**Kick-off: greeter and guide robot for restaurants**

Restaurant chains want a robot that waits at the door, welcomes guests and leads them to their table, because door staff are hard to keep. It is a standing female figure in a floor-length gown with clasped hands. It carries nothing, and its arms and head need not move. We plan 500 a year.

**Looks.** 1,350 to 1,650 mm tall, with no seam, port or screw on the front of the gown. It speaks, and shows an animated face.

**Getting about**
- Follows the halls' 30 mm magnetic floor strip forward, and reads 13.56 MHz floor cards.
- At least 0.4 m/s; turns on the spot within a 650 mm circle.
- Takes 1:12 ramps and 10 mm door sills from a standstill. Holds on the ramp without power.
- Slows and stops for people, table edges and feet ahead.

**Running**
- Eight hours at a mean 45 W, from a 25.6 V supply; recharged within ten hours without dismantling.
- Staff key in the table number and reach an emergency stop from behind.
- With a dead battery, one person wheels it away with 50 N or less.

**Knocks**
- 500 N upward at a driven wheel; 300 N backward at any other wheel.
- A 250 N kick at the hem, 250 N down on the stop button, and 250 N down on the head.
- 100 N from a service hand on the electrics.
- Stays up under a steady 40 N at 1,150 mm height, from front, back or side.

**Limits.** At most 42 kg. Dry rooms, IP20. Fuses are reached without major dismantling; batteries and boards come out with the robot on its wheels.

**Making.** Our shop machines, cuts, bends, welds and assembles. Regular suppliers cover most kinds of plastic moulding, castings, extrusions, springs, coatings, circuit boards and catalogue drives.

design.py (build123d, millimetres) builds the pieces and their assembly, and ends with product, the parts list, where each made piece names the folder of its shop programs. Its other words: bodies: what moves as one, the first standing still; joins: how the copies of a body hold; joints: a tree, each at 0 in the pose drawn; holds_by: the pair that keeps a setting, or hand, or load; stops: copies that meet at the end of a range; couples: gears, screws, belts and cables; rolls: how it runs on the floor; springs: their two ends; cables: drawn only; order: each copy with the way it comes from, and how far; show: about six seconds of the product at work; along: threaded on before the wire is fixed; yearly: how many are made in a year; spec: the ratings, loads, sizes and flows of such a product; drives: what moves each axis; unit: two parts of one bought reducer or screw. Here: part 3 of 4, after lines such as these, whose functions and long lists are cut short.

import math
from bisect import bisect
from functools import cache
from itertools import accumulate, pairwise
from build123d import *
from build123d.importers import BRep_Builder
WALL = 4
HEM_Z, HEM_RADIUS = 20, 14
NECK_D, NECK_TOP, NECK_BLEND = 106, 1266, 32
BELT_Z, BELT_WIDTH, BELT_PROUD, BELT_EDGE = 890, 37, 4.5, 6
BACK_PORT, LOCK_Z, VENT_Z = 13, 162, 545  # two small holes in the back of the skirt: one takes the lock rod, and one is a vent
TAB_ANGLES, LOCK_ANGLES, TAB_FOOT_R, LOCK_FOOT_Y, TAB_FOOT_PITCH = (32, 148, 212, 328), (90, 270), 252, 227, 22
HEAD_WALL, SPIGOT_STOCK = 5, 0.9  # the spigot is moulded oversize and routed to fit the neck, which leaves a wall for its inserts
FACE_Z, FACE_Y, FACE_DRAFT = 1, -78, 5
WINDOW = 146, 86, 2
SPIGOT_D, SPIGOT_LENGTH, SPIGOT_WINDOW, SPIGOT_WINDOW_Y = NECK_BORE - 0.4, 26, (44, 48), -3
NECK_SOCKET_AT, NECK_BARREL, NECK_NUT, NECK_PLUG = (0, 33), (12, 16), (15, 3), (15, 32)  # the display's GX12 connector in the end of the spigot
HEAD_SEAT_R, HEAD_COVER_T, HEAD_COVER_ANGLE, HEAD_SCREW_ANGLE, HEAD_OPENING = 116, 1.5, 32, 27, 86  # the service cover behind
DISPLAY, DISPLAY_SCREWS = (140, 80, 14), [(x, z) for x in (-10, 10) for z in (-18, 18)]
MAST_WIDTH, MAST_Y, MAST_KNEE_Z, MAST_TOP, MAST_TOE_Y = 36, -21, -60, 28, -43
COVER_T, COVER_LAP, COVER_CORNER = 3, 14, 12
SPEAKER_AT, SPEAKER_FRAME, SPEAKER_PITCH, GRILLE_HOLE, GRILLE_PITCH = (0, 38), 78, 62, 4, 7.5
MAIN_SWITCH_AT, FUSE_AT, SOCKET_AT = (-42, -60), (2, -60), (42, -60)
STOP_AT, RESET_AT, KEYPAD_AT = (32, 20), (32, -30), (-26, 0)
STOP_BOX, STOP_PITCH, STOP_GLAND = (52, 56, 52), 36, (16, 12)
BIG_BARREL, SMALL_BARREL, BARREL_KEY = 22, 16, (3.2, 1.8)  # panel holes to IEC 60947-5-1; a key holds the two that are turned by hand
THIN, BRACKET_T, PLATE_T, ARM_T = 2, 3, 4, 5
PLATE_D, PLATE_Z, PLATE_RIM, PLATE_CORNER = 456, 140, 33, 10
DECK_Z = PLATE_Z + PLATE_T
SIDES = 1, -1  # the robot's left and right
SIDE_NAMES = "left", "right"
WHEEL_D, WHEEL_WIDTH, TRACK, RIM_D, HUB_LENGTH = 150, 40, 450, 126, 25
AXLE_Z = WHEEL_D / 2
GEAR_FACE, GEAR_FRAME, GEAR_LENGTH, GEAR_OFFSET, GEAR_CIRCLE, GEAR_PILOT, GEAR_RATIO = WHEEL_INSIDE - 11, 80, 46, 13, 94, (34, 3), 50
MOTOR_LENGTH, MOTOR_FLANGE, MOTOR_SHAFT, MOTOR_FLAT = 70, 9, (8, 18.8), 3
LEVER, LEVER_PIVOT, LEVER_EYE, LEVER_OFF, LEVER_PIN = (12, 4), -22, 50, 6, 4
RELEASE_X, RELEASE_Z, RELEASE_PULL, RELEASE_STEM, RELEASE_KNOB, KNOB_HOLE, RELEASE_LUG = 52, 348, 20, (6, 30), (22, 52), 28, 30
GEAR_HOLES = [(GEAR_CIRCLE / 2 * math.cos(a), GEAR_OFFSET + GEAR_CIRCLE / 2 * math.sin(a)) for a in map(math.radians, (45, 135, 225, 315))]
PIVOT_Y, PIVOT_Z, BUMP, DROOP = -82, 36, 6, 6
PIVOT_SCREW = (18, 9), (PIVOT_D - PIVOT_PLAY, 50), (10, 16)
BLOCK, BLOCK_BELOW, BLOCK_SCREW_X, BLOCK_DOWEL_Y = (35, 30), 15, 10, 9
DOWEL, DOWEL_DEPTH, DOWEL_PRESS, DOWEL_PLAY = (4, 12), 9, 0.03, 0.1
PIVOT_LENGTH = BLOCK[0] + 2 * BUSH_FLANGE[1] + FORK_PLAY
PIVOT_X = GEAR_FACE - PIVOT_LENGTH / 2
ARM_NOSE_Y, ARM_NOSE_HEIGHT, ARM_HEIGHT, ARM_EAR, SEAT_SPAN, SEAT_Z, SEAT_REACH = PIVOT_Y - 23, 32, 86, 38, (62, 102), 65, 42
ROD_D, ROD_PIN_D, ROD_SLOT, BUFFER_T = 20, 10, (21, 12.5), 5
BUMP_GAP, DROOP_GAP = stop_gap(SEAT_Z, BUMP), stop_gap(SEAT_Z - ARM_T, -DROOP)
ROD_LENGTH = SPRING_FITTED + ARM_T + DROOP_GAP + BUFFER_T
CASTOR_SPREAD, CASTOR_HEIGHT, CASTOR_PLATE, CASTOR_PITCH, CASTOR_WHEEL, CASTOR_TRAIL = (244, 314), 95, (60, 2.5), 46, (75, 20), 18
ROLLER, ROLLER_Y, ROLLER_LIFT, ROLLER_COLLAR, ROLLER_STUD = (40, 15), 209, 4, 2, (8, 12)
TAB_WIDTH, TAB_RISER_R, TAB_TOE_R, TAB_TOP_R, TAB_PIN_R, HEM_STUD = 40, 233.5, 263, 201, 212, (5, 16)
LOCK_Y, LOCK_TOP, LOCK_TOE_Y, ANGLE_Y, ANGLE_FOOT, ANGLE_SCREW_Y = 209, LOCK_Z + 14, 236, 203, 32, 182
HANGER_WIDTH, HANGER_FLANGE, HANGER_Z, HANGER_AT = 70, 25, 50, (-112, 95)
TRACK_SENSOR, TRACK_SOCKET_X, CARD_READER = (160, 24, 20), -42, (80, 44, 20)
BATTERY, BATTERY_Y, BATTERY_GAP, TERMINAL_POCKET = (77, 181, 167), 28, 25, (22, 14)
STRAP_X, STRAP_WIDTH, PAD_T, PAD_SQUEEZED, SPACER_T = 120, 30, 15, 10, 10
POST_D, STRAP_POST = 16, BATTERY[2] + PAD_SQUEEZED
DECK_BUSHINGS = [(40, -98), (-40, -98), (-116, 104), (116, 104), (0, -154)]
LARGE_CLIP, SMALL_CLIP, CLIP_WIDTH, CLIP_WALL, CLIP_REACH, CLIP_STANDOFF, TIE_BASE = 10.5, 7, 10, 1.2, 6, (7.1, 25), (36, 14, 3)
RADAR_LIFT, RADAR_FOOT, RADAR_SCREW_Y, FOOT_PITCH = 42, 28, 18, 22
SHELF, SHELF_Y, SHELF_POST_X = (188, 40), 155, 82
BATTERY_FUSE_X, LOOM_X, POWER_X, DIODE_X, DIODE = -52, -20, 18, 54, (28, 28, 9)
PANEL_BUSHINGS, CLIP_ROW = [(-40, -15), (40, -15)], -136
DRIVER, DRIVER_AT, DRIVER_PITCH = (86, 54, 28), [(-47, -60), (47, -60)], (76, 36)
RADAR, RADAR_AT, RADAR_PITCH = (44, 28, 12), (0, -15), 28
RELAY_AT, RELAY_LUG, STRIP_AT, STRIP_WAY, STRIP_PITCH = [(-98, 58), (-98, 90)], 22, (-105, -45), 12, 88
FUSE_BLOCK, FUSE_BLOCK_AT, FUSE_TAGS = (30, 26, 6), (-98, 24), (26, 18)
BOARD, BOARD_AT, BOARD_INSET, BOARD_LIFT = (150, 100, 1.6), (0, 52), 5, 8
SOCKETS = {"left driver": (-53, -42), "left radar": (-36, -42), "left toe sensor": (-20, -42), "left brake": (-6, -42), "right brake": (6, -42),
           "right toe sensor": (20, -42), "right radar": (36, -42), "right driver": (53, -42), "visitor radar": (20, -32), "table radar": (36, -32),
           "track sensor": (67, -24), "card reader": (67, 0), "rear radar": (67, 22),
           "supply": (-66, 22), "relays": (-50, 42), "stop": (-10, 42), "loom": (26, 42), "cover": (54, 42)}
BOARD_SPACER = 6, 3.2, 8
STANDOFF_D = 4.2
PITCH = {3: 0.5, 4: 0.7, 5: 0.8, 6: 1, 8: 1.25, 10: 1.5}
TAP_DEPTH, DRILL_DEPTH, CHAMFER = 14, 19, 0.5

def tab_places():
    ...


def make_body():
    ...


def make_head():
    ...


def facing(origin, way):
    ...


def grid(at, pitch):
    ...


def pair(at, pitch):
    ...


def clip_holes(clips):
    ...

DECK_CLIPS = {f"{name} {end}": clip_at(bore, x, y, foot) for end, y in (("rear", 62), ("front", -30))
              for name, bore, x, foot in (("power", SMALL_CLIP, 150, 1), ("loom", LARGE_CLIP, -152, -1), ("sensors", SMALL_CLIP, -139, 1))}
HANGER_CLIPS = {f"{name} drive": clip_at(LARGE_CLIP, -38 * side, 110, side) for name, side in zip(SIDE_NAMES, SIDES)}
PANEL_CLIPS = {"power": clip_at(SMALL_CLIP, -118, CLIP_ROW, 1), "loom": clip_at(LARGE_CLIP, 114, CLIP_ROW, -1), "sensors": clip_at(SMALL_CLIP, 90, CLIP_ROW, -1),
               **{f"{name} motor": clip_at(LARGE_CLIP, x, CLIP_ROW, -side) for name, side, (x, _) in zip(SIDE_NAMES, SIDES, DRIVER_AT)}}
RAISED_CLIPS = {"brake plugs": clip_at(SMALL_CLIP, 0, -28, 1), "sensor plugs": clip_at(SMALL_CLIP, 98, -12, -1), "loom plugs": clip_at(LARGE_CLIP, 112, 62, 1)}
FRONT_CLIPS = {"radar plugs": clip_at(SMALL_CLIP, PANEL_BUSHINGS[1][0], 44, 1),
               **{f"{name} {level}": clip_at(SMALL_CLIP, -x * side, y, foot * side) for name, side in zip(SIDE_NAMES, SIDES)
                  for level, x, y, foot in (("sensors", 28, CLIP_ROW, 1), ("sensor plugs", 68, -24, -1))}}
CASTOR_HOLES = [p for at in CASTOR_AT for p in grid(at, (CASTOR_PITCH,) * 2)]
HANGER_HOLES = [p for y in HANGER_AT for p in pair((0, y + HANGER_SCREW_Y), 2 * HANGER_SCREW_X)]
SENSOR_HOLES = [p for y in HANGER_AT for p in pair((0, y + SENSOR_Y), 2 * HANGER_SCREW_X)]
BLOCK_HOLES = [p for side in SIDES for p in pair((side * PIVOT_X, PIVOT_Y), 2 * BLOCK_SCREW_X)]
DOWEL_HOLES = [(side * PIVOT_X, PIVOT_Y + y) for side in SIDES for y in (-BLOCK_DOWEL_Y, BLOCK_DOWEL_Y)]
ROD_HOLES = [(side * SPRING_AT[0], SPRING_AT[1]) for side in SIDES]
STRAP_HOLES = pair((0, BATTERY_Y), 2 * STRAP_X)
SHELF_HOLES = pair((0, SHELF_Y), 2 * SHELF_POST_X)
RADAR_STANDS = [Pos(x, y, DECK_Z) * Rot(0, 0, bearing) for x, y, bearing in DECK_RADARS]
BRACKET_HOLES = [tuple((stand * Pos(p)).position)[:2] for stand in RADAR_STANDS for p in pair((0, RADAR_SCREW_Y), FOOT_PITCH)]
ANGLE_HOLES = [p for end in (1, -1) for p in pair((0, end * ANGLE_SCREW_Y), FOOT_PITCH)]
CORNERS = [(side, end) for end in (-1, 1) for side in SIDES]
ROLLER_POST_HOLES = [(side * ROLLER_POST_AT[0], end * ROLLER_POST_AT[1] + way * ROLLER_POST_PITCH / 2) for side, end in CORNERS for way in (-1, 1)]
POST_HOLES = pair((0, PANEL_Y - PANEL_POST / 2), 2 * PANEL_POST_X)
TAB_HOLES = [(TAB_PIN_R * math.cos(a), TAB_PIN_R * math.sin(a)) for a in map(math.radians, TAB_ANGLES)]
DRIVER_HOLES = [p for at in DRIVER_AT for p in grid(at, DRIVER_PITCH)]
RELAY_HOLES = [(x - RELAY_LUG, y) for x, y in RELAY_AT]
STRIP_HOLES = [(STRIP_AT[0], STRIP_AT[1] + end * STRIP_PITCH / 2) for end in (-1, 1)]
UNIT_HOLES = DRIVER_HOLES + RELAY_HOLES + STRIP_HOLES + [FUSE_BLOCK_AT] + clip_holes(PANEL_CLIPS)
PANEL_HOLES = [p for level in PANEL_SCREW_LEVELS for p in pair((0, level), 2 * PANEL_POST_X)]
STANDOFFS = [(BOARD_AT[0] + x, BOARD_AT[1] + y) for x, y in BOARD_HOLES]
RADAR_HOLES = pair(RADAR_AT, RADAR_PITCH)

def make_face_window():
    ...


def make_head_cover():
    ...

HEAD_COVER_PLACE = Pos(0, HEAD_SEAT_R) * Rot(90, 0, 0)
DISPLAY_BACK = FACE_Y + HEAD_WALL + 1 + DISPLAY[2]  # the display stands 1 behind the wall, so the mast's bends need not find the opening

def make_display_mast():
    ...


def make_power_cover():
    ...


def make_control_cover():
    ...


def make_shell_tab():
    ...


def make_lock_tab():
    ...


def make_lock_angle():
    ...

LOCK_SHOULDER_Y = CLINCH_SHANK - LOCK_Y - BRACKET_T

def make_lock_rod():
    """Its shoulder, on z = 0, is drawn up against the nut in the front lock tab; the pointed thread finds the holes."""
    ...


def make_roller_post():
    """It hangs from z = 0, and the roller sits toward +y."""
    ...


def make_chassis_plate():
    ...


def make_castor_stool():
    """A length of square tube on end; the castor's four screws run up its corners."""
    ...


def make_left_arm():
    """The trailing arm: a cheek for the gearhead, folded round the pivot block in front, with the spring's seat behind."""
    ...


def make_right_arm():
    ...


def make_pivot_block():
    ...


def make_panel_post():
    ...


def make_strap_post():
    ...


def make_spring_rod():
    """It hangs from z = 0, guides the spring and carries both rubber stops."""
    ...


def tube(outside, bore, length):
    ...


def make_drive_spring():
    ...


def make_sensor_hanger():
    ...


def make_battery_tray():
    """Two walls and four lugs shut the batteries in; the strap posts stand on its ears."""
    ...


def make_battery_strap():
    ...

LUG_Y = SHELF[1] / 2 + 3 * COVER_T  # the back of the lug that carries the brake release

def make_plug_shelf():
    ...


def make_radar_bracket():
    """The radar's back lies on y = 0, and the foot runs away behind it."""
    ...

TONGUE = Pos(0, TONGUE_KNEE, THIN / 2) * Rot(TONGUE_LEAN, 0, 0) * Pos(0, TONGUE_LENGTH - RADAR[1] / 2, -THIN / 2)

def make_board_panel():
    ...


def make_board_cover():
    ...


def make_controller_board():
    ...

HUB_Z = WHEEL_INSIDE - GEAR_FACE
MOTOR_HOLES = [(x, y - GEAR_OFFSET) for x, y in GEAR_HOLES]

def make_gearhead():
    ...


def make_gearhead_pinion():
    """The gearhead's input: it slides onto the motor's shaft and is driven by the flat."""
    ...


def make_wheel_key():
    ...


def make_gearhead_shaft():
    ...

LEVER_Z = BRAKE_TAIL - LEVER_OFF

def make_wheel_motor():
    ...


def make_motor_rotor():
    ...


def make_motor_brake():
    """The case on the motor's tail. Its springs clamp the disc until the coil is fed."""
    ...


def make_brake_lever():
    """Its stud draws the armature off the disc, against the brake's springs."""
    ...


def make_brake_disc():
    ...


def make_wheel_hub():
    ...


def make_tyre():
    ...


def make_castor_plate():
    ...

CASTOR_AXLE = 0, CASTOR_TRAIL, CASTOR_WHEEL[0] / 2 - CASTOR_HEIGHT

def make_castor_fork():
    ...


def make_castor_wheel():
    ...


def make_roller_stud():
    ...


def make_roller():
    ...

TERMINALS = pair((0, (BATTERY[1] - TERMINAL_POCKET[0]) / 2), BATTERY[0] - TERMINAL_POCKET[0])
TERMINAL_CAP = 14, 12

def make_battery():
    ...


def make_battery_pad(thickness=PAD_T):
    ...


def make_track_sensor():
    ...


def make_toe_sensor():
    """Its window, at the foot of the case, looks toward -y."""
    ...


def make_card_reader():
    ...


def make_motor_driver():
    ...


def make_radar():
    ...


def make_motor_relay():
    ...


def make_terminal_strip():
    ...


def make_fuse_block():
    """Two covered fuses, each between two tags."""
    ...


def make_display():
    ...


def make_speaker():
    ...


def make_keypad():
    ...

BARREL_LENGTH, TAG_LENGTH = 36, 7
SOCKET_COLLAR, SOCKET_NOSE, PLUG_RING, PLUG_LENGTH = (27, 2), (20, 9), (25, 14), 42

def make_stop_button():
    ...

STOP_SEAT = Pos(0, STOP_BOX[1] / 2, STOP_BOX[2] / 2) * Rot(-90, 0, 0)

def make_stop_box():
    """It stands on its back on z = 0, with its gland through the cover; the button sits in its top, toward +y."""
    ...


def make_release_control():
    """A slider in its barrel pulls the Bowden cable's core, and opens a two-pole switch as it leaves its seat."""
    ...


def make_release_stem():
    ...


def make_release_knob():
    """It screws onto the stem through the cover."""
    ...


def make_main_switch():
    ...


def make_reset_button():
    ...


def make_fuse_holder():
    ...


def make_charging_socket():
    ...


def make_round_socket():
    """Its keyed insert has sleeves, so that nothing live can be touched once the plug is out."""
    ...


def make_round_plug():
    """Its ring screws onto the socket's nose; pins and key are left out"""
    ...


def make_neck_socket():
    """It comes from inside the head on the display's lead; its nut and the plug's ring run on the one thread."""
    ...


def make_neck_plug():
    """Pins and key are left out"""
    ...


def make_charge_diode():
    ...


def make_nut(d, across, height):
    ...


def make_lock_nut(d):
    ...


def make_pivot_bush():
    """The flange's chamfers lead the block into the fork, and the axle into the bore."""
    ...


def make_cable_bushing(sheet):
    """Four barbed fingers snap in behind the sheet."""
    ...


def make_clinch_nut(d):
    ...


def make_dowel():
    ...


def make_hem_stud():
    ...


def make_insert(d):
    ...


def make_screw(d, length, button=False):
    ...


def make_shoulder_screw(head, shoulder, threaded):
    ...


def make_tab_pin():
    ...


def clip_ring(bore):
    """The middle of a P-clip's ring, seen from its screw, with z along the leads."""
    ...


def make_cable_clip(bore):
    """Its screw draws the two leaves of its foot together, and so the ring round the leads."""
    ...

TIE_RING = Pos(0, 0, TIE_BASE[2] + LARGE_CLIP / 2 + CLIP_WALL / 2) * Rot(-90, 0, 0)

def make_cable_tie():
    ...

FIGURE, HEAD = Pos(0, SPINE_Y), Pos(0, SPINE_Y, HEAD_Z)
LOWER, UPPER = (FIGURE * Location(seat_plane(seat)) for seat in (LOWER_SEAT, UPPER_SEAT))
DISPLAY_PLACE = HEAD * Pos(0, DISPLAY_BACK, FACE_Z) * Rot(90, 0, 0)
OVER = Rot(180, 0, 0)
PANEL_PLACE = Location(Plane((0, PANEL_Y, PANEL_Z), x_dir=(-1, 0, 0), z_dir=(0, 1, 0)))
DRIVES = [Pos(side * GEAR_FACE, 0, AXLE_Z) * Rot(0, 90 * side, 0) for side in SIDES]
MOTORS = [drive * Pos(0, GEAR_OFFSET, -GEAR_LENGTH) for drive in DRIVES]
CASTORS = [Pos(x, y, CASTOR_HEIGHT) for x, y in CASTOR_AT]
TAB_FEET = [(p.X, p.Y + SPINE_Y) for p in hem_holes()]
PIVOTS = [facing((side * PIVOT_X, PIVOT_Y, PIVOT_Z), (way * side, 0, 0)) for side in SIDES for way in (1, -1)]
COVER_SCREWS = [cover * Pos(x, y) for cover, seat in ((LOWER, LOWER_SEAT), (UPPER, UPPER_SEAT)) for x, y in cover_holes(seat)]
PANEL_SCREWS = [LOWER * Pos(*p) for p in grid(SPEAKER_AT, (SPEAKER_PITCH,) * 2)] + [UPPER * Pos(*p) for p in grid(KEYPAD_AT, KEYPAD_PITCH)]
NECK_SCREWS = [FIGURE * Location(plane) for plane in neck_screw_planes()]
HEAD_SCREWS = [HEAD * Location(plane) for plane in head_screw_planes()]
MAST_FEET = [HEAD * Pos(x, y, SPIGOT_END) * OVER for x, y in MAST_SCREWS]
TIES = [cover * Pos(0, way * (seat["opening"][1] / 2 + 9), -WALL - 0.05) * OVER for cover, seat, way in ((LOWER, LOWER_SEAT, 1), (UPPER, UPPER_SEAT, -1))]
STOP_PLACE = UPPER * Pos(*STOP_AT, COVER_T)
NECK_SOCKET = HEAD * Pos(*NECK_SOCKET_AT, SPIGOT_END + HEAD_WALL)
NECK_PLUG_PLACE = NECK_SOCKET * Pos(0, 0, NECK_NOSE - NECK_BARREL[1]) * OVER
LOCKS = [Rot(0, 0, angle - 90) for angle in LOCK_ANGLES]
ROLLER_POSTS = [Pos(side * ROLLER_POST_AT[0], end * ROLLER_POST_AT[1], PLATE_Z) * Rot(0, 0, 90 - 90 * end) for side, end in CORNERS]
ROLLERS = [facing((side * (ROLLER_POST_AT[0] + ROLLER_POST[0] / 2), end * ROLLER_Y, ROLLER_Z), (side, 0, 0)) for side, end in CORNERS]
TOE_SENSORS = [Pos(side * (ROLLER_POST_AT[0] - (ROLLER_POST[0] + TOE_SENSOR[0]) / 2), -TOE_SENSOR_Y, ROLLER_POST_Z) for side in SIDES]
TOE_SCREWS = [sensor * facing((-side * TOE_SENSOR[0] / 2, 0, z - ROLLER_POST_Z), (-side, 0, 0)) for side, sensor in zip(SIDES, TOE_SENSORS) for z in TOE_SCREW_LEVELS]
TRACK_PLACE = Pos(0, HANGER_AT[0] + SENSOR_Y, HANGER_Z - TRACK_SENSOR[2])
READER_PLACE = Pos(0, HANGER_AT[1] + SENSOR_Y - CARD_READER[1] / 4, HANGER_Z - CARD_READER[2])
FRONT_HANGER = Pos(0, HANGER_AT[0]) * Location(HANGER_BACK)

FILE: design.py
CLIPS = {name: (bore, flat * place * turn) for clips, flat, turn in (
    (DECK_CLIPS, Pos(0, 0, DECK_Z), Pos()), (HANGER_CLIPS, FRONT_HANGER, Pos()), (PANEL_CLIPS, PANEL_PLACE * Pos(0, 0, THIN), Pos()),
    (RAISED_CLIPS, PANEL_PLACE * Pos(0, 0, CLIP_STANDOFF[1]), Pos()), (FRONT_CLIPS, PANEL_PLACE, OVER)) for name, (bore, place) in clips.items()}
BATTERY_Z = DECK_Z + THIN
BATTERIES = [Pos(side * (BATTERY[0] + BATTERY_GAP) / 2, BATTERY_Y, BATTERY_Z) for side in SIDES]
STRAP_Z = BATTERY_Z + STRAP_POST
SHELF_PLACE = Pos(0, SHELF_Y, DECK_Z + STRAP_POST)
RELEASE_PLACE = facing((RELEASE_X, SHELF_Y + LUG_Y, RELEASE_Z), (0, 1, 0))
RADAR_SEATS = [stand * Pos(0, 0, RADAR_LIFT) * Rot(90, 0, 0) for stand in RADAR_STANDS] + [PANEL_PLACE * TONGUE * OVER]
ROD_END = PLATE_Z - ROD_LENGTH
WASHER = 18, 5.5, 2  # DIN 440 M5


def above(points, z):
    return [Pos(x, y, z) for x, y in points]


def below(points, z):
    return [Pos(x, y, z) * OVER for x, y in points]


def on_panel(points, out=0):
    return [PANEL_PLACE * Pos(x, y, THIN + out) for x, y in points]


def behind_panel(points):
    return [PANEL_PLACE * Pos(x, y) * Rot(0, 180, 0) for x, y in points]


def on_shelf(*places):
    return [SHELF_PLACE * Pos(x, 0, COVER_T) for x in places]


def under_shelf(*places):
    return [SHELF_PLACE * Pos(x, 0) * OVER for x in places]


def copies(places, piece):
    return [place * piece for place in places]


def lifted(places, z):
    return [place * Pos(0, 0, z) for place in places]


if __name__ == "__main__":
    assembly = Compound(children=[
        FIGURE * make_body(),  # Body-1
        *copies(tab_places(), make_shell_tab()),  # Shell tab
        *copies(LOCKS, make_lock_tab()),  # Lock tab
        *copies(above(TAB_FEET, HEM_Z - BRACKET_T), make_hem_stud()),  # Hem stud
        *copies(above(TAB_FEET, HEM_Z + WALL), tube(*WASHER)),  # Hem washer
        *copies(above(TAB_FEET, HEM_Z + WALL + WASHER[2]), make_lock_nut(5)),  # Tab foot nut
        *copies(above(TAB_HOLES, DECK_Z), make_tab_pin()),  # Tab pin
        *copies(below(TAB_HOLES, PLATE_Z), make_lock_nut(6)),  # Tab nut
        *copies(LOCKS, make_lock_angle()),  # Lock angle
        facing((0, -LOCK_Y - BRACKET_T, LOCK_Z), (0, -1, 0)) * make_clinch_nut(6),  # Rod nut-1
        facing((0, LOCK_SHOULDER_Y, LOCK_Z), (0, 1, 0)) * make_lock_rod(),  # Lock rod-1
        *copies(TIES, make_cable_tie()),  # Cable tie
        *copies(COVER_SCREWS, make_insert(4)),  # Cover insert
        *copies(lifted(COVER_SCREWS, COVER_T), make_screw(4, 8, True)),  # Cover screw
        LOWER * make_power_cover(),  # Power cover-1
        LOWER * Pos(*SPEAKER_AT) * OVER * make_speaker(),  # Speaker-1
        LOWER * Pos(*MAIN_SWITCH_AT, COVER_T) * make_main_switch(),  # Main switch-1
        LOWER * Pos(*FUSE_AT, COVER_T) * make_fuse_holder(),  # Fuse holder-1
        LOWER * Pos(*SOCKET_AT, COVER_T) * make_charging_socket(),  # Charging socket-1
        UPPER * make_control_cover(),  # Control cover-1
        UPPER * Pos(*KEYPAD_AT) * make_keypad(),  # Keypad-1
        STOP_PLACE * make_stop_box(),  # Stop box-1
        STOP_PLACE * STOP_SEAT * make_stop_button(),  # Stop button-1
        *copies([UPPER * Pos(*p) * OVER for p in grid(STOP_AT, (STOP_PITCH,) * 2)], make_screw(4, 8, True)),  # Box screw
        UPPER * Pos(*RESET_AT, COVER_T) * make_reset_button(),  # Reset button-1
        *copies([LOWER * Pos(*MAIN_SWITCH_AT) * OVER], make_nut(BIG_BARREL, 26, 4)),  # Large panel nut
        *copies([LOWER * Pos(*FUSE_AT) * OVER, LOWER * Pos(*SOCKET_AT) * OVER, UPPER * Pos(*RESET_AT) * OVER], make_nut(SMALL_BARREL, 19, 3)),  # Small panel nut
        *copies(lifted(PANEL_SCREWS, COVER_T), make_screw(3, 12, True)),  # Panel screw
        *copies([place * Pos(0, 0, -3) * OVER for place in PANEL_SCREWS], make_lock_nut(3)),  # Panel nut
        HEAD * make_head(),  # Head-1
        HEAD * Pos(0, FACE_Y + WINDOW[2], FACE_Z) * Rot(90, 0, 0) * make_face_window(),  # Face window-1
        DISPLAY_PLACE * make_display(),  # Display-1
        HEAD * make_display_mast(),  # Display mast-1
        *copies([DISPLAY_PLACE * Pos(x, z, -THIN) * OVER for x, z in DISPLAY_SCREWS], make_screw(3, 8, True)),  # Display screw
        *copies(lifted(MAST_FEET + HEAD_SCREWS, -0.1), make_insert(3)),  # Head insert
        *copies(lifted(MAST_FEET, THIN) + lifted(HEAD_SCREWS, HEAD_COVER_T), make_screw(3, 6, True)),  # Head screw
        HEAD * HEAD_COVER_PLACE * make_head_cover(),  # Head cover-1
        *copies(lifted(NECK_SCREWS, SPIGOT_D / 2 - 0.1), make_insert(4)),  # Neck insert
        *copies(lifted(NECK_SCREWS, NECK_D / 2), make_screw(4, 8, True)),  # Neck screw

        NECK_SOCKET * make_neck_socket(),  # Neck socket-1
        NECK_SOCKET * Pos(0, 0, -HEAD_WALL) * OVER * make_nut(NECK_BARREL[0], *NECK_NUT),  # Socket nut-1
        NECK_PLUG_PLACE * make_neck_plug(),  # Neck plug-1
        Pos(0, 0, PLATE_Z) * make_chassis_plate(),  # Chassis plate-1
        *copies(above(DECK_BUSHINGS, DECK_Z), make_cable_bushing(PLATE_T)),  # Deck bushing
        *copies(CASTORS, make_castor_stool()),  # Castor stool
        *copies(above(CASTOR_HOLES, DECK_Z), make_lock_nut(6)),  # Stool nut
        *copies(below(CASTOR_HOLES, CASTOR_HEIGHT - CASTOR_PLATE[1]), make_screw(6, 60)),  # Castor screw
        *copies(CASTORS, make_castor_plate()),  # Castor plate
        *copies(CASTORS, make_castor_fork()),  # Castor fork
        *copies([place * facing(CASTOR_AXLE, (1, 0, 0)) for place in CASTORS], make_castor_wheel()),  # Castor wheel
        *copies(ROLLER_POSTS, make_roller_post()),  # Roller post
        *copies(above(ROLLER_POST_HOLES, DECK_Z), make_screw(6, 16)),  # Roller post screw
        *copies(ROLLERS, make_roller_stud()),  # Roller stud
        *copies(lifted(ROLLERS, ROLLER_COLLAR), make_roller()),  # Roller
        *copies(TOE_SENSORS, make_toe_sensor()),  # Toe sensor
        *copies(TOE_SCREWS, make_screw(3, 16, True)),  # Toe screw
        Pos(0, 0, 0) * make_left_arm(),  # Left swing arm-1
        Pos(0, 0, 0) * make_right_arm(),  # Right swing arm-1
        *copies([Pos(side * PIVOT_X, PIVOT_Y, PIVOT_Z) for side in SIDES], make_pivot_block()),  # Pivot block
        *copies(lifted(PIVOTS, BLOCK[0] / 2), make_pivot_bush()),  # Pivot bush
        *copies(lifted(PIVOTS[::2], PIVOT_SCREW[1][1] - PIVOT_LENGTH / 2), make_shoulder_screw(*PIVOT_SCREW)),  # Pivot axle
        *copies(lifted(PIVOTS[1::2], PIVOT_LENGTH / 2 + ARM_T), make_nut(10, 16, 8.4)),  # Axle nut
        *copies(above(DOWEL_HOLES, PLATE_Z - DOWEL_DEPTH), make_dowel()),  # Block dowel
        *copies(above(BLOCK_HOLES, DECK_Z), make_screw(6, 16)),  # Block screw
        *copies(above(ROD_HOLES, PLATE_Z), make_spring_rod()),  # Spring rod
        *copies(above(ROD_HOLES, DECK_Z), make_screw(6, 16)),  # Rod screw
        *copies(above(ROD_HOLES, SEAT_Z), make_drive_spring()),  # Drive spring
        *copies(above(ROD_HOLES, SEAT_Z + BUMP_GAP) + above(ROD_HOLES, ROD_END), tube(ROD_D, ROD_PIN_D - 0.3, BUFFER_T)),  # Rubber stop
        *copies(below(ROD_HOLES, ROD_END) + lifted(DRIVES, HUB_Z + HUB_LENGTH), tube(*WASHER)),  # End washer
        *copies(below(ROD_HOLES, ROD_END - WASHER[2]) + lifted(DRIVES, HUB_Z + HUB_LENGTH + WASHER[2]), make_screw(5, 12)),  # End screw
        *copies([drive * Pos(0, GEAR_OFFSET) for drive in DRIVES], make_gearhead()),  # Gearhead
        *copies(DRIVES, make_gearhead_shaft()),  # Gearhead shaft
        *copies(MOTORS, make_gearhead_pinion()),  # Gearhead pinion
        *copies(MOTORS, make_wheel_motor()),  # Wheel motor
        *copies(MOTORS, make_motor_rotor()),  # Motor rotor
        *copies(MOTORS, make_motor_brake()),  # Motor brake
        *copies(MOTORS, make_brake_disc()),  # Brake disc
        *copies(MOTORS, make_brake_lever()),  # Brake lever
        *copies([motor * Pos(x, y, -MOTOR_FLANGE) * OVER for motor in MOTORS for x, y in MOTOR_HOLES], make_screw(5, 20)),  # Motor screw
        *copies([drive * Pos(x, y, ARM_T) for drive in DRIVES for x, y in GEAR_HOLES], make_screw(6, 16, True)),  # Gearhead screw
        *copies(DRIVES, make_wheel_key()),  # Wheel key
        *copies(lifted(DRIVES, HUB_Z), make_wheel_hub()),  # Wheel hub
        *copies(lifted(DRIVES, HUB_Z), make_tyre()),  # Tyre
        *copies([Pos(0, y) for y in HANGER_AT], make_sensor_hanger()),  # Sensor hanger
        *copies(below(HANGER_HOLES, PLATE_Z - BRACKET_T), make_screw(4, 8, True)),  # Hanger screw
        *copies(above(SENSOR_HOLES, HANGER_Z + BRACKET_T), make_clinch_nut(4)),  # Sensor nut
        *copies(below(SENSOR_HOLES, HANGER_Z - TRACK_SENSOR[2]), make_screw(4, 25)),  # Sensor screw
        TRACK_PLACE * make_track_sensor(),  # Track sensor-1
        READER_PLACE * make_card_reader(),  # Card reader-1
        Pos(0, BATTERY_Y, DECK_Z) * make_battery_tray(),  # Battery tray-1
        *copies(BATTERIES, make_battery()),  # Battery
        Pos(0, BATTERY_Y, STRAP_Z - PAD_T) * make_battery_pad(),  # Battery pad-1
        Pos(0, BATTERY_Y, BATTERY_Z) * Rot(0, 0, 90) * make_battery_pad(SPACER_T),  # Battery spacer-1
        Pos(0, BATTERY_Y, STRAP_Z) * make_battery_strap(),  # Battery strap-1
        *copies(above(STRAP_HOLES, BATTERY_Z) + above(SHELF_HOLES, DECK_Z), make_strap_post()),  # Strap post
        *copies(above(STRAP_HOLES, STRAP_Z + PLATE_T), make_screw(6, 16, True)),  # Strap screw
        SHELF_PLACE * make_plug_shelf(),  # Plug shelf-1
        *copies(on_shelf(-SHELF_POST_X, SHELF_POST_X), make_screw(6, 12, True)),  # Shelf screw
        *copies(on_shelf(BATTERY_FUSE_X), make_fuse_holder()),  # Main fuse
        *copies(on_shelf(POWER_X), make_round_socket()),  # Power socket
        *copies(on_shelf(LOOM_X), make_round_socket()),  # Loom socket
        *copies(lifted(on_shelf(POWER_X), SOCKET_COLLAR[1]), make_round_plug()),  # Power plug
        *copies(lifted(on_shelf(LOOM_X), SOCKET_COLLAR[1]), make_round_plug()),  # Loom plug
        *copies(under_shelf(POWER_X, LOOM_X), make_nut(BIG_BARREL, 26, 4)),  # Large panel nut
        *copies([*under_shelf(BATTERY_FUSE_X), RELEASE_PLACE * Pos(0, 0, -COVER_T) * OVER], make_nut(SMALL_BARREL, 19, 3)),  # Small panel nut
        RELEASE_PLACE * make_release_control(),  # Release control-1
        RELEASE_PLACE * make_release_stem(),  # Release stem-1
        RELEASE_PLACE * Pos(0, 0, RELEASE_STEM[1] - TAP_DEPTH) * make_release_knob(),  # Release knob-1
        *copies(under_shelf(DIODE_X), make_charge_diode()),  # Charge diode
        *copies(on_shelf(DIODE_X), make_screw(5, 20, True)),  # Diode screw
        *copies(lifted(under_shelf(DIODE_X), DIODE[2]), make_lock_nut(5)),  # Diode nut
        *copies(above(POST_HOLES, DECK_Z), make_panel_post()),  # Panel post
        *copies(below(STRAP_HOLES + SHELF_HOLES + POST_HOLES, PLATE_Z), make_screw(6, 16, True)),  # Post foot screw
        PANEL_PLACE * make_board_panel(),  # Board panel-1
        *copies(on_panel(PANEL_HOLES), make_screw(6, 12, True)),  # Post screw
        *copies(on_panel(PANEL_BUSHINGS), make_cable_bushing(THIN)),  # Panel bushing
        *copies(behind_panel(UNIT_HOLES), make_clinch_nut(4)),  # Unit nut
        *copies(on_panel(STANDOFFS, -THIN), tube(STANDOFF_D, 3, THIN + BOARD_LIFT)),  # Board standoff
        PANEL_PLACE * Pos(*BOARD_AT, THIN + BOARD_LIFT) * make_controller_board(),  # Controller board-1
        *copies(on_panel(STANDOFFS, BOARD_LIFT + BOARD[2]), tube(*BOARD_SPACER)),  # Board spacer
        PANEL_PLACE * Pos(*BOARD_AT, THIN + BOARD_LIFT + BOARD[2] + BOARD_SPACER[2]) * make_board_cover(),  # Board cover-1
        *copies(on_panel(STANDOFFS, BOARD_LIFT + 2 * BOARD[2] + BOARD_SPACER[2]), make_screw(3, 16, True)),  # Board screw
        *copies(on_panel(DRIVER_AT), make_motor_driver()),  # Motor driver
        *copies(on_panel(RELAY_AT), make_motor_relay()),  # Motor relay
        *copies(on_panel(DRIVER_HOLES + RELAY_HOLES, THIN), make_screw(4, 6, True)),  # Driver screw
        PANEL_PLACE * Pos(*STRIP_AT, THIN) * make_terminal_strip(),  # Terminal strip-1
        PANEL_PLACE * Pos(*FUSE_BLOCK_AT, THIN) * make_fuse_block(),  # Fuse block-1
        *copies(on_panel([*STRIP_HOLES, FUSE_BLOCK_AT], FUSE_BLOCK[2]), make_screw(4, 10)),  # Strip screw
        *copies(behind_panel([RADAR_AT]) + RADAR_SEATS, make_radar()),  # Radar
        *copies(on_panel(RADAR_HOLES) + [seat * Pos(*p, -THIN) * OVER for seat in RADAR_SEATS for p in pair((0, 0), RADAR_PITCH)], make_screw(3, 8, True)),  # Radar screw
        *copies(RADAR_STANDS, make_radar_bracket()),  # Radar bracket
        *copies(above(BRACKET_HOLES, DECK_Z + THIN) + above(ANGLE_HOLES, DECK_Z + BRACKET_T), make_screw(4, 8, True)),  # Bracket screw
        *copies([place for bore, place in CLIPS.values() if bore == LARGE_CLIP], make_cable_clip(LARGE_CLIP)),  # Large clip
        *copies([place for bore, place in CLIPS.values() if bore == SMALL_CLIP], make_cable_clip(SMALL_CLIP)),  # Small clip
        *copies([place * Pos(0, 0, 2 * CLIP_WALL) for _, place in CLIPS.values()], make_screw(4, 8, True)),  # Clip screw
        *copies([FRONT_HANGER * Pos(*p, -BRACKET_T) * OVER for p in clip_holes(HANGER_CLIPS)] + on_panel(clip_holes(FRONT_CLIPS)), make_clinch_nut(4)),  # Clip nut
        *copies(on_panel(clip_holes(RAISED_CLIPS), -THIN), tube(CLIP_STANDOFF[0], 4, CLIP_STANDOFF[1])),  # Clip standoff
    ])


# ---- The product
def each(name, first, last=None):
    """Copies 1 to first, or first to last."""
    return [f"{name}-{k}" for k in (range(first, last + 1) if last else range(1, first + 1))]


def joined(copies_of, hosts, how):
    return [[copy, hosts[k * len(hosts) // len(copies_of)], how] for k, copy in enumerate(copies_of)]


def put(what, way, travel=40):
    return {"put": [what] if isinstance(what, str) else what, "from": list(way), "travel": travel}


def along(place, way=1):
    return tuple(Plane(place).z_dir * way)


def made(material, finish, folder):
    return {"folder": folder, "material": material, "finish": finish}


def unit(name, finish, grams, *threads, **more):
    return {"bought": name, "finish": finish, "grams": grams, **({"threads": list(threads)} if threads else {}), **more}


def thread(d, at, length, pitch=None, male=False):
    return {"male": male, "d": d, "pitch": pitch or PITCH[d], "from": list(at), "to": [at[0], at[1], at[2] + length]}


def barrel(d):
    return thread(d, (0, 0, 0), -14, 1, True)


def shoulder_thread(head, shoulder, threaded):
    return thread(threaded[0], (0, 0, -shoulder[1]), -threaded[1], male=True)


UP, DOWN, FRONT, BACK = (0, 0, 1), (0, 0, -1), (0, -1, 0), (0, 1, 0)
CORNER_NAMES = [f"{end} {side}" for end in ("front", "rear") for side in SIDE_NAMES]
ARMS = "Left swing arm-1", "Right swing arm-1"
TABS = each("Shell tab", len(TAB_ANGLES)) + each("Lock tab", len(LOCK_ANGLES))
S235, SHEET_ALUMINIUM, BAR_ALUMINIUM = "mild steel S235", "aluminium 5052-H32", "aluminium 6061-T6"
MOTOR = "brushless motor 24 V 60 W 3000 rpm with Hall sensors and power-off brake 0.1 N m with hand release, 80 mm frame"
GEARBOX = "gearbox 50:1, 8 N m rated and 16 peak, 80 mm frame"
DRIVE_WHEEL = "drive wheel 150 x 40, polyurethane on aluminium, keyed bore 12 H7"
CASTOR = "swivel castor 75 x 20, ball race, polyurethane wheel, 60 kg"
STUD_ROLLER = "stud roller 40 x 15, polyurethane on a ball bearing, M8 with locking patch, 40 kg"
STOP_STATION = "emergency stop station: latching button 40 mm with two positively opening closed contacts 24 V 5 A, on a metal box"
PULL_CONTROL = "self-locking pull control, stroke 20, with Bowden cable and two-pole switch 24 V 3 A"
CONNECTORS = {"Power": "7 poles, 15 A", "Loom": "19 poles, 3 A"}
# The robot shakes all day, so each screw has either a lock nut or a locking patch to DIN 267-28
PATCHED_SCREWS = {
    "ISO7380 M3x6": ["Head screw"], "ISO7380 M3x8": ["Display screw", "Radar screw"], "ISO7380 M3x16": ["Toe screw", "Board screw"], "ISO7380 M4x6": ["Driver screw"],
    "ISO7380 M4x8": ["Cover screw", "Neck screw", "Hanger screw", "Bracket screw", "Box screw", "Clip screw"], "ISO7380 M6x12": ["Post screw", "Shelf screw"],
    "ISO7380 M6x16": ["Gearhead screw", "Post foot screw", "Strap screw"], "ISO4762 M4x10": ["Strip screw"], "ISO4762 M4x25": ["Sensor screw"],
    "ISO4762 M5x12": ["End screw"], "ISO4762 M5x20": ["Motor screw"], "ISO4762 M6x16": ["Block screw", "Rod screw", "Roller post screw"],
}
STANDARD_PARTS = {
    **{f"{size} with locking patch": names for size, names in PATCHED_SCREWS.items()},
    "ISO7380 M3x12": ["Panel screw"], "ISO7380 M5x20": ["Diode screw"], "ISO4762 M6x60": ["Castor screw"], "STUD M5x16": ["Hem stud"],
    "ISO10511 M3": ["Panel nut"], "ISO7040 M5": ["Tab foot nut", "Diode nut"], "ISO7040 M6": ["Stool nut", "Tab nut"], "ISO4032 M10": ["Axle nut"],
    "ISO2338 4x12": ["Block dowel"], "CLINCH M4": ["Sensor nut", "Unit nut", "Clip nut"], "CLINCH M6": ["Rod nut"],
    "STANDOFF M3x10": ["Board standoff"], "STANDOFF M4x25": ["Clip standoff"], "INSERT M3x4": ["Head insert"], "INSERT M4x4": ["Cover insert", "Neck insert"],
}
CLIP_COPIES = {name: copy for size, piece in ((LARGE_CLIP, "Large clip"), (SMALL_CLIP, "Small clip"))
               for name, copy in zip([name for name, (bore, _) in CLIPS.items() if bore == size], each(piece, len(CLIPS)))}
CLIP_SCREWS = dict(zip(CLIPS, each("Clip screw", len(CLIPS))))
FRONT_CLIP_NUTS = each("Clip nut", len(HANGER_CLIPS) + 1, len(HANGER_CLIPS) + len(FRONT_CLIPS))


def clip_steps(clips, way):
    return [put([names[name] for name in clips], way, 20) for names in (CLIP_COPIES, CLIP_SCREWS)]


def drive_steps(k):
    n, out = k + 1, (SIDES[k], 0, 0)
    inward_way = (-SIDES[k], 0, 0)
    return [
        {"group": f"pivot {n}", "steps": [
            {"put": [f"Pivot block-{n}"]}, put(each("Block dowel", 2 * n - 1, 2 * n), UP), put(f"Pivot bush-{2 * n - 1}", out),
            put(f"Pivot bush-{2 * n}", inward_way)]},
        {"group": f"gearmotor {n}", "steps": [
            {"put": [f"Gearhead-{n}", f"Gearhead shaft-{n}", f"Gearhead pinion-{n}"]},
            put([f"Wheel motor-{n}", f"Motor rotor-{n}", f"Motor brake-{n}", f"Brake disc-{n}", f"Brake lever-{n}"], inward_way),
            put(each("Motor screw", 4 * n - 3, 4 * n), inward_way, 90)]},
        {"group": f"drive {n}", "steps": [
            {"put": [ARMS[k]]}, put(f"@gearmotor {n}", inward_way, 60),
            put(each("Gearhead screw", 4 * n - 3, 4 * n), out), put(f"@pivot {n}", UP, 60), put(f"Pivot axle-{n}", out, 90),
            put(f"Axle nut-{n}", inward_way, 25), put(f"Wheel key-{n}", BACK, 20)]},
        put(f"Rubber stop-{n}", DOWN), put(f"Drive spring-{n}", DOWN, 90), put(f"@drive {n}", DOWN, 110), put(each("Block screw", 2 * n - 1, 2 * n), UP),
        put(f"Rubber stop-{n + 2}", DOWN, 20), put(f"End washer-{n}", DOWN, 20), put(f"End screw-{n}", DOWN, 20),
        put([f"Wheel hub-{n}", f"Tyre-{n}"], out, 80), put(f"End washer-{n + 2}", out), put(f"End screw-{n + 2}", out)]


def castor_steps(k):
    n = k + 1
    return [put(f"Castor stool-{n}", DOWN), put([f"Castor {part}-{n}" for part in ("plate", "fork", "wheel")], DOWN),
            put(each("Castor screw", 4 * n - 3, 4 * n), DOWN, 160), put(each("Stool nut", 4 * n - 3, 4 * n), UP, 25)]


def roller_steps(k):
    n, side = k + 1, CORNERS[k][0]
    sensor = [put(f"Toe sensor-{n}", (-side, 0, 0)), put(each("Toe screw", 2 * n - 1, 2 * n), (-side, 0, 0))] * (k < len(TOE_SENSORS))
    return [{"group": f"roller {n}", "steps": [{"put": [f"Roller post-{n}"]}, put([f"Roller stud-{n}", f"Roller-{n}"], (side, 0, 0)), *sensor]},
            put(f"@roller {n}", DOWN), put(each("Roller post screw", 2 * n - 1, 2 * n), UP)]


def sensor_steps(k):
    n, clips = k + 1, [put(each("Clip nut", len(HANGER_CLIPS)), FRONT, 20), *clip_steps(HANGER_CLIPS, BACK)] * (k == 0)
    return [
        {"group": f"hanger {n}", "steps": [{"put": [f"Sensor hanger-{n}"]}, put(each("Sensor nut", 2 * n - 1, 2 * n), UP, 20), *clips]},
        put(f"@hanger {n}", DOWN), put(each("Hanger screw", 2 * n - 1, 2 * n), DOWN),
        put(("Track sensor-1", "Card reader-1")[k], DOWN), put(each("Sensor screw", 2 * n - 1, 2 * n), DOWN)]


def radar_steps(k):
    n, seat = k + 1, RADAR_SEATS[k]
    return [
        {"group": f"radar {n}", "steps": [{"put": [f"Radar bracket-{n}"]}, put(f"Radar-{n + 1}", along(seat)), put(each("Radar screw", 2 * n + 1, 2 * n + 2), along(seat, -1))]},
        put(f"@radar {n}", UP), put(each("Bracket screw", 2 * n - 1, 2 * n), UP)]


def tab_steps(k):
    """A tab goes up through the floor opening until its foot lies under the hem; washers and nuts come round it from inside."""
    n, angle = k + 1, (TAB_ANGLES + LOCK_ANGLES)[k]
    out, aside = (Vector(1, 0, 0).rotate(Axis.Z, angle + turn) for turn in (0, 90))
    nut = [put("Rod nut-1", FRONT, 20)] * (TABS[k] == "Lock tab-2")
    return [{"group": f"tab {n}", "steps": [{"put": [TABS[k]]}, put(each("Hem stud", 2 * n - 1, 2 * n), DOWN, 20), *nut]},
            {"put": [f"@tab {n}"], "path": [[0, 0, -20], list(out * -10), [0, 0, -160]]},
            *({"put": each(name, 2 * n - 1, 2 * n), "path": [[0, 0, 20], list(aside * (TAB_WIDTH + 2)), list(out * -80), [0, 0, -60]]} for name in ("Hem washer", "Tab foot nut"))]


def cover_steps(k, cover, place, behind, units, *more):
    steps = [{"put": [cover]}, put(behind, along(place, -1)), put(each("Panel screw", 4 * k + 1, 4 * k + 4), along(place)),
             put(each("Panel nut", 4 * k + 1, 4 * k + 4), along(place, -1), 15), put(list(units), along(place), 50), put(list(units.values()), along(place, -1), 50), *more]
    return [{"group": f"cover {k + 1}", "steps": steps}, put(f"@cover {k + 1}", along(place), 60), put(each("Cover screw", 4 * k + 1, 4 * k + 4), along(place))]


ORDER = [
    {"put": ["Chassis plate-1"]}, put(each("Deck bushing", len(DECK_BUSHINGS)) + each("Tab pin", 4), UP), put(each("Tab nut", 4), DOWN), *clip_steps(DECK_CLIPS, UP),
    put("Battery tray-1", UP), put("Battery spacer-1", UP),
    put(each("Strap post", 4) + each("Panel post", 2), UP), put(each("Post foot screw", 6), DOWN), put(each("Spring rod", 2), DOWN), put(each("Rod screw", 2), UP),
    *drive_steps(0), *drive_steps(1), *(step for k in range(4) for step in castor_steps(k) + roller_steps(k)), *sensor_steps(0), *sensor_steps(1),
    *(step for k in range(3) for step in radar_steps(k)), put(each("Lock angle", 2), UP), put(each("Bracket screw", 7, 10), UP),
    {"group": "panel", "steps": [
        {"put": ["Board panel-1"]}, put(each("Unit nut", len(UNIT_HOLES)) + each("Board standoff", len(STANDOFFS)) + each("Clip standoff", len(RAISED_CLIPS)), FRONT),
        put(FRONT_CLIP_NUTS + each("Panel bushing", 2), BACK), *clip_steps(FRONT_CLIPS, FRONT), put("Radar-1", FRONT), put(each("Radar screw", 2), BACK),
        put("Radar-5", along(RADAR_SEATS[3])), put(each("Radar screw", 9, 10), along(RADAR_SEATS[3], -1)),
        put([*each("Motor driver", 2), *each("Motor relay", 2), "Terminal strip-1", "Fuse block-1", "Controller board-1"], BACK, 60),
        put(each("Board spacer", len(STANDOFFS)), BACK), put("Board cover-1", BACK),
        put(each("Driver screw", 10) + each("Strip screw", 3) + each("Board screw", len(STANDOFFS)), BACK), *clip_steps(PANEL_CLIPS | RAISED_CLIPS, BACK)]},
    put("@panel", UP, 200), put(each("Post screw", 4), BACK),
    {"group": "shelf", "steps": [
        {"put": ["Plug shelf-1"]}, put("Power socket-1", UP), put("Large panel nut-2", DOWN), put("Loom socket-1", UP), put("Large panel nut-3", DOWN),
        put("Main fuse-1", UP), put("Small panel nut-4", DOWN), put("Charge diode-1", DOWN), put("Diode screw-1", UP), put("Diode nut-1", DOWN),
        put(["Release control-1", "Release stem-1"], BACK, 50), put("Small panel nut-5", FRONT, 50)]},
    put("@shelf", UP, 60), put(each("Shelf screw", 2), UP),
    # The batteries go in, and come out, from above on the bare chassis
    *(put(battery, UP, 200) for battery in each("Battery", 2)),
    {"group": "strap", "steps": [{"put": ["Battery strap-1"]}, put("Battery pad-1", DOWN)]}, put("@strap", UP), put(each("Strap screw", 2), UP),
    {"group": "shell", "steps": [
        {"put": ["Body-1"]}, *(step for k in range(len(TABS)) for step in tab_steps(k)),
        put(each("Cover insert", 4), along(LOWER)), put(each("Cover insert", 5, 8), along(UPPER)),
        {"put": ["Cable tie-1"], "path": [[0, -5, 0], [0, 0, -40], [0, 90, 0]]}, {"put": ["Cable tie-2"], "path": [[0, -5, 0], [0, 0, 40], [0, 90, 0]]}]},
    # With the robot on its wheels the shell is lowered straight onto the pins, and locked through the small hole in its back
    put("@shell", UP, 560), put("Lock rod-1", BACK, 500),
    *({"put": [plug], "path": [[0, 0, 12], [0, 100, 0]]} for plug in ("Loom plug-1", "Power plug-1")),
    {"group": "head", "steps": [
        {"put": ["Head-1"]}, *(put(insert, along(place), 15) for insert, place in zip(each("Head insert", 6) + each("Neck insert", 3), MAST_FEET + HEAD_SCREWS + NECK_SCREWS)),
        {"put": ["Display mast-1"], "path": [[0, 0, -1], [0, MAST_Y - DISPLAY_BACK, 0], [0, 0, -200]]}, put(each("Head screw", 2), DOWN),
        {"put": ["Neck socket-1"], "path": [[0, 0, 20], [0, SPIGOT_WINDOW_Y - NECK_SOCKET_AT[1], 0], [0, 0, -60]]}, put("Socket nut-1", DOWN, 20),
        put("Display-1", FRONT, 70), put(each("Display screw", 4), BACK, 200), put("Face window-1", FRONT), put("Head cover-1", BACK),
        *(put(screw, along(place), 15) for screw, place in zip(each("Head screw", 3, 6), HEAD_SCREWS)),
        # The closed head is held over the neck, and the loom's end is drawn out to it
        put("Neck plug-1", DOWN, 20)]},
    put("@head", UP, 120), *(put(screw, along(place), 20) for screw, place in zip(each("Neck screw", 3), NECK_SCREWS)),
    *cover_steps(0, "Power cover-1", LOWER, "Speaker-1", {"Main switch-1": "Large panel nut-1", "Fuse holder-1": "Small panel nut-1", "Charging socket-1": "Small panel nut-2"}),
    put("Release knob-1", BACK, 60),
    *cover_steps(1, "Control cover-1", UPPER, "Keypad-1", {"Reset button-1": "Small panel nut-3"}, put(["Stop box-1", "Stop button-1"], BACK), put(each("Box screw", 4), FRONT)),
]


def lead(d, colour, *points, starts_on=(), ends_on=()):
    """A cable through the points. It passes an axis along it, and any other point along the mean of the runs that meet there.
    Its first and last points may lie on moving bodies."""
    line = [p.position if isinstance(p, Axis) else Vector(p) for p in points]
    runs = [(b - a).normalized() for a, b in pairwise(line)]
    ways = [p.direction if isinstance(p, Axis) else (a + b).normalized() for p, a, b in zip(points, [runs[0], *runs], [*runs, runs[-1]])]
    bodies = [*starts_on, *["frame"] * (len(line) - len(starts_on) - len(ends_on)), *ends_on]
    return {"d": d, "finish": f"{colour} rubber", "through": [[body, list(p), list(way)] for body, p, way in zip(bodies, line, ways)]}


# The diameters of leads that run together, and fill a clip
PAIR, TRIO, LOOM, SHELL_LOOM, DRIVE_LEADS = (3.5, 3.5), (3.5, 3.5, 3), (7, 3, 3.5, 3), (3, 3, 5, 3, 5), [(7, 3.5), (7, 3.5, 3)]


def through_ring(ring, bore, bundle, k, way):
    """The two points at which lead k of a bundle passes a ring; the leads lie side by side round its inside."""
    radii = [(bore - d) / 2 for d in bundle]
    steps = [math.acos(max((radii[i - 1] ** 2 + radii[i] ** 2 - (bundle[i - 1] + bundle[i]) ** 2 / 4) / (2 * radii[i - 1] * radii[i]), -1)) for i in range(len(bundle))]
    run = Plane(ring).z_dir * math.copysign(1, Plane(ring).z_dir.dot(Vector(way)))
    seat = ring.position + Vector(radii[k], 0, 0).rotate(Axis((0, 0, 0), run), 360 * sum(steps[1:k + 1]) / sum(steps) + 180 * (ring.position.X < 0))
    return [Axis(seat + run * end * (CLIP_WIDTH / 2 + 2), run) for end in (-1, 1)]


def gripped(bundle, k, way, *clips):
    return [point for bore, place in map(CLIPS.get, clips) for point in through_ring(place * clip_ring(bore), bore, bundle, k, way)]


def out_of(end, straight=9):
    """The first points of a lead: it leaves its terminal straight."""
    return [end, Axis(end.position + end.direction * straight, end.direction)]


def into(end, straight=9):
    return [-point for point in out_of(end, straight)[::-1]]


def over_panel(x, y, out):
    return on_panel([(x, y)], out)[0].position

def plugged(socket, aside=0):
    """The last points of a lead that goes into a socket of the controller board."""
    x, y = (a + b for a, b in zip(BOARD_AT, SOCKETS[socket]))
    upright = abs(x) > BOARD[0] / 2 - 12
    return [Axis(over_panel(x + aside * (not upright), y + aside * upright, BOARD_LIFT + BOARD[2] + out), FRONT) for out in (11, 1)]


def tag(cover, at, side):
    """Where a lead leaves a tag of a panel unit."""
    return Axis(cover * Pos(at[0] + 4 * side, at[1], COVER_T - BARREL_LENGTH + 1) * OVER)


def terminal(way, row):
    """Where a lead leaves a screw of the terminal strip: from the top, two ways each are +24 V, motor rail and 0 V."""
    return Axis(over_panel(STRIP_AT[0] + 5.5 * row, STRIP_AT[1] + STRIP_WAY * (2.5 - way), 11), BACK)


def relay_tag(k, sx, sy):
    return Axis(over_panel(RELAY_AT[k][0] + 8 * sx, RELAY_AT[k][1] + 8 * sy, 36), BACK)


def fuse_tag(sx, sy):
    return Axis(over_panel(FUSE_BLOCK_AT[0] + sx * FUSE_TAGS[0] / 2, FUSE_BLOCK_AT[1] + sy * FUSE_TAGS[1] / 2, 14), BACK)


def socket_pole(x, angle, radius=5.5):
    """Where a lead leaves the underside of a socket in the shelf."""
    return Axis(on_shelf(x)[0] * Rot(0, 0, angle) * Pos(radius, 0, TAG_LENGTH + 1 - BARREL_LENGTH) * OVER)


def plug_pole(x, angle):
    """Where a lead leaves the top of a plug on the shelf."""
    return Axis(on_shelf(x)[0] * Rot(0, 0, angle) * Pos(4, 0, SOCKET_COLLAR[1] + PLUG_LENGTH))


def diode_tag(side):
    return Axis(under_shelf(DIODE_X)[0] * Pos(10 * side, 0, DIODE[2] + 10))


def driver_socket(k, along_x):
    return Axis(over_panel(DRIVER_AT[k][0] + along_x, DRIVER_AT[k][1] - DRIVER[1] / 2 - 6, 17), BACK)


def motor_socket(k):
    return Axis(over_panel(DRIVER_AT[k][0], DRIVER_AT[k][1] - DRIVER[1] / 2 - 10, 12), DOWN)


def pole(k, side):
    """Where a lead leaves a battery's terminal; the plus pole of each is on the robot's right."""
    x, y = TERMINALS[side > 0]
    return Axis((BATTERIES[k] * Pos(x, y + TERMINAL_CAP[0] / 2, BATTERY[2] - 8)).position, BACK)


def through_deck(k, dx=0, dy=0, way=UP):
    return Axis((DECK_BUSHINGS[k][0] + dx, DECK_BUSHINGS[k][1] + dy, PLATE_Z), way)


def through_panel(k, dx, dy):
    return Axis(over_panel(PANEL_BUSHINGS[k][0] + dx, PANEL_BUSHINGS[k][1] + dy, -THIN), BACK)


def gland(k, at):
    return Axis((MOTORS[k] * Pos(at)).position, FRONT)


def release_tail(dx=0, dz=0):
    return Axis(RELEASE_PLACE.position + Vector(dx, -BARREL_LENGTH, dz), FRONT)


def lever_eye(k, out):
    return Axis((MOTORS[k] * Pos(0, LEVER_EYE, LEVER_Z + out)).position, (-1, 0, 0))


def bowden_way():
    """From the pull control over the left battery, through the deck, and behind the left motor to its lever."""
    x, y = DECK_BUSHINGS[3]
    return (release_tail(), Axis((84, y, RELEASE_Z - 8), (1, 0, -0.5)), Axis((x, y, RELEASE_Z - 66), DOWN), through_deck(3, way=DOWN),
            (x - 18, 76, AXLE_Z + 9), lever_eye(0, 16), lever_eye(0, LEVER[1] / 2))


def radar_tail(seat):
    return Axis(seat * Pos(0, RADAR[1] / 2 + 4, RADAR[2] / 2) * Rot(-90, 0, 0))


def down_the_back(k):
    """Through the upper tie and the waist, down the inside of the back, and through the lower tie into the loom's plug."""
    lower, upper = (through_ring(tie * TIE_RING, LARGE_CLIP, SHELL_LOOM, k, DOWN) for tie in TIES)
    aside = upper[0].position - (TIES[1] * TIE_RING).position
    return *upper, *(aside + p for p in ((0, 78, BELT_Z), (0, 118, 740), (0, 170, 560))), *lower, aside + (-12, 170, 408), -plug_pole(LOOM_X, -72 * k)


def along_the_deck(name, bundle, k):
    """From under the shelf round the batteries, through two clips of the deck, and up into one at the foot of the panel."""
    deck, panel = gripped(bundle, k, FRONT, f"{name} rear", f"{name} front"), gripped(bundle, k, UP, name)
    (x, _, z), side = deck[0].position, math.copysign(1, deck[0].position.X)
    out = abs(x) - 150
    return (side * 66, 140 + out, z + 60), (side * (120 + out / 2), 120 + out, z + 34), *deck, (x - side * 6, -82, z + 22), *panel


def up_the_panel(k, j, socket):
    """Lead j of the two that climb the front of the panel on side k, and pass its bushing to the board."""
    side, name = SIDES[k], SIDE_NAMES[k]
    return (*gripped(PAIR, j, UP, f"{name} sensors", f"{name} sensor plugs"), over_panel(-side * (66 - 4 * j), 8 - 2 * j, -20), over_panel(-side * (50 - 4 * j), -4 - 2 * j, -40 + 2 * j),
            through_panel(k, -side * (3 - 6 * j), -5), Axis(over_panel(-side * (42 - 8 * j), -20, 24), BACK), *plugged(f"{name} {socket}"))


def cover_loop(k):
    """From the power plug and past the brake release, slack that lets the cover be tilted away for a hand to reach the plug."""
    y = SHELF_Y - 8 + 4 * k
    return plug_pole(POWER_X, (270, 200, 0, 160, 90)[k]), (46, y, 396), (76, y + 14, 368), (82, y + 34, 320), (78, y + 36, 262), (52, y + 32, 232)


def chest_loop(x):
    """Slack that lets the control cover be laid aside, or the head be lifted 200, with the leads on."""
    return (x, -30, 1090), (x, -62, 1046), (x, -30, 1012), (x, 24, 1046), (x / 2, 60, 1058)


# Rails and what hangs on them
#   25.6 V, 22 Ah: two LiFePO4 batteries in series, each with its own protection -> 15 A fuse beside the plus pole -> power plug -> main switch
#     -> power plug -> terminal strip; 1.5 mm2. The power cover hangs on that one plug, and is dead once it is out.
#   Charger, 29.2 V, 3 A: socket -> 5 A fuse -> power plug -> diode -> behind the main fuse; the diode keeps the socket dead.
#   Motor rail, 25.6 V, 7.6 A rated and 15 A peak: strip -> two 30 A relays in series -> strip -> both drivers; 1.5 mm2. The first relay
#     fills the drivers' capacitors through 50 ohm, and the second closes once they are full. The controller reads the rail behind each
#     contact, and does not start if one has stuck. Both of these taps pass a slow 160 mA fuse beside the relays before they become thin
#     leads; a shorted driver draws 0.5 A through the 50 ohm, and blows them.
#   The stop button has two closed contacts, one in the feed and one in the return of both relay coils and both brakes: either cuts the
#     drives and lets the brakes fall in. One lead takes +24 V and 0 V up and another brings both back, so no crushed lead bridges a contact.
#     The controller reads each contact, and lets the drives in only if both agree, after the reset button, and not while charging.
#     The brake release's switch breaks the same two cores, so the drives are dead while its knob is out. The firmware is left out
#   Each wheel motor: three phases and Hall sensors in one cable from its driver; speed, direction, slowing, pulse train and motor current
#     in a lead to the controller. Each brake, 4 W, has its own lead and socket.
#   It slows, and stops short, for what the radars and the toe sensors see. An accelerometer on the board stops it at a knock, and at a
#     tilt of a degree that no floor card has announced.
#   Logic rail, 25.6 V, 0.9 A: 1.3 mm2 to the board's own fuse, which resets itself; relay coils, brakes, track sensor, and the 5 V, 3 A converter.
#   5 V, 1.6 A: microcontroller, voice chip and speaker, radio, keypad, display, card reader, five radars and two toe sensors.
#   Radars, toe sensors, card reader and display are polled in turn on one RS-485 bus; the track sensor has a second one.
#   Stop button, reset button, keypad and the neck's plug end in the loom's plug, 65 inside the lower back opening.
# Power runs along the left of the deck, signals along the right. The grey, yellow and thick black leads have several cores.
# An insulating sleeve covers each tag and soldered joint, and is not drawn.
CABLES = [
    lead(3.5, "red", pole(1, -1), (-81, 132, 290), (-80, 138, 268), (-62, 148, 258), *into(tag(SHELF_PLACE, (BATTERY_FUSE_X, 0), -1))),
    lead(3.5, "red", pole(0, -1), (0, 132, 305), -pole(1, 1)),
    lead(3.5, "red", *out_of(tag(SHELF_PLACE, (BATTERY_FUSE_X, 0), 1)), (-20, 166, 258), *into(socket_pole(POWER_X, 180))),
    lead(3.5, "red", *out_of(socket_pole(POWER_X, 324)), (36, 142, 232), *along_the_deck("power", PAIR, 0), over_panel(-122, -92, 24), over_panel(-118, -50, 44), *into(terminal(1, -1))),
    lead(3.5, "black", pole(0, 1), (88, 138, 284), *along_the_deck("power", PAIR, 1)[1:], over_panel(-117, -110, 18), over_panel(-112, -89, 34), *into(terminal(5, -1))),
    lead(3, "black", *out_of(socket_pole(POWER_X, 108)), (30, 162, 250), (62, 146, 250), (74, 138, 284), -pole(0, 1)),
    lead(3, "red", *out_of(socket_pole(POWER_X, 36)), (33, 157, 274), *into(diode_tag(-1), 15)),
    lead(3, "red", *out_of(diode_tag(1)), (54, 151, 262), (24, 145, 262), *into(socket_pole(POWER_X, 180))),
    lead(3.5, "grey", *out_of(socket_pole(POWER_X, 252)), (-6, 140, 236), *along_the_deck("loom", LOOM, 2), *gripped(LOOM, 2, UP, "loom plugs"),
         over_panel(100, 88, 42), over_panel(72, 92, 50), *plugged("cover")),
    lead(7, "black", *out_of(socket_pole(LOOM_X, 180, 2)), (-34, 146, 236), *along_the_deck("loom", LOOM, 0), *gripped(LOOM, 0, UP, "loom plugs"),
         over_panel(98, 100, 50), over_panel(56, 98, 62), *plugged("loom")),
    # The stop button's feed, and its return by way of the brake release's switch
    lead(3, "yellow", *out_of(socket_pole(LOOM_X, 300)), (-30, 141, 232), *along_the_deck("loom", LOOM, 1), *gripped(LOOM, 1, UP, "loom plugs"),
         over_panel(98, 94, 54), over_panel(50, 89, 64), over_panel(4, 91, 52), *plugged("stop", -3)),
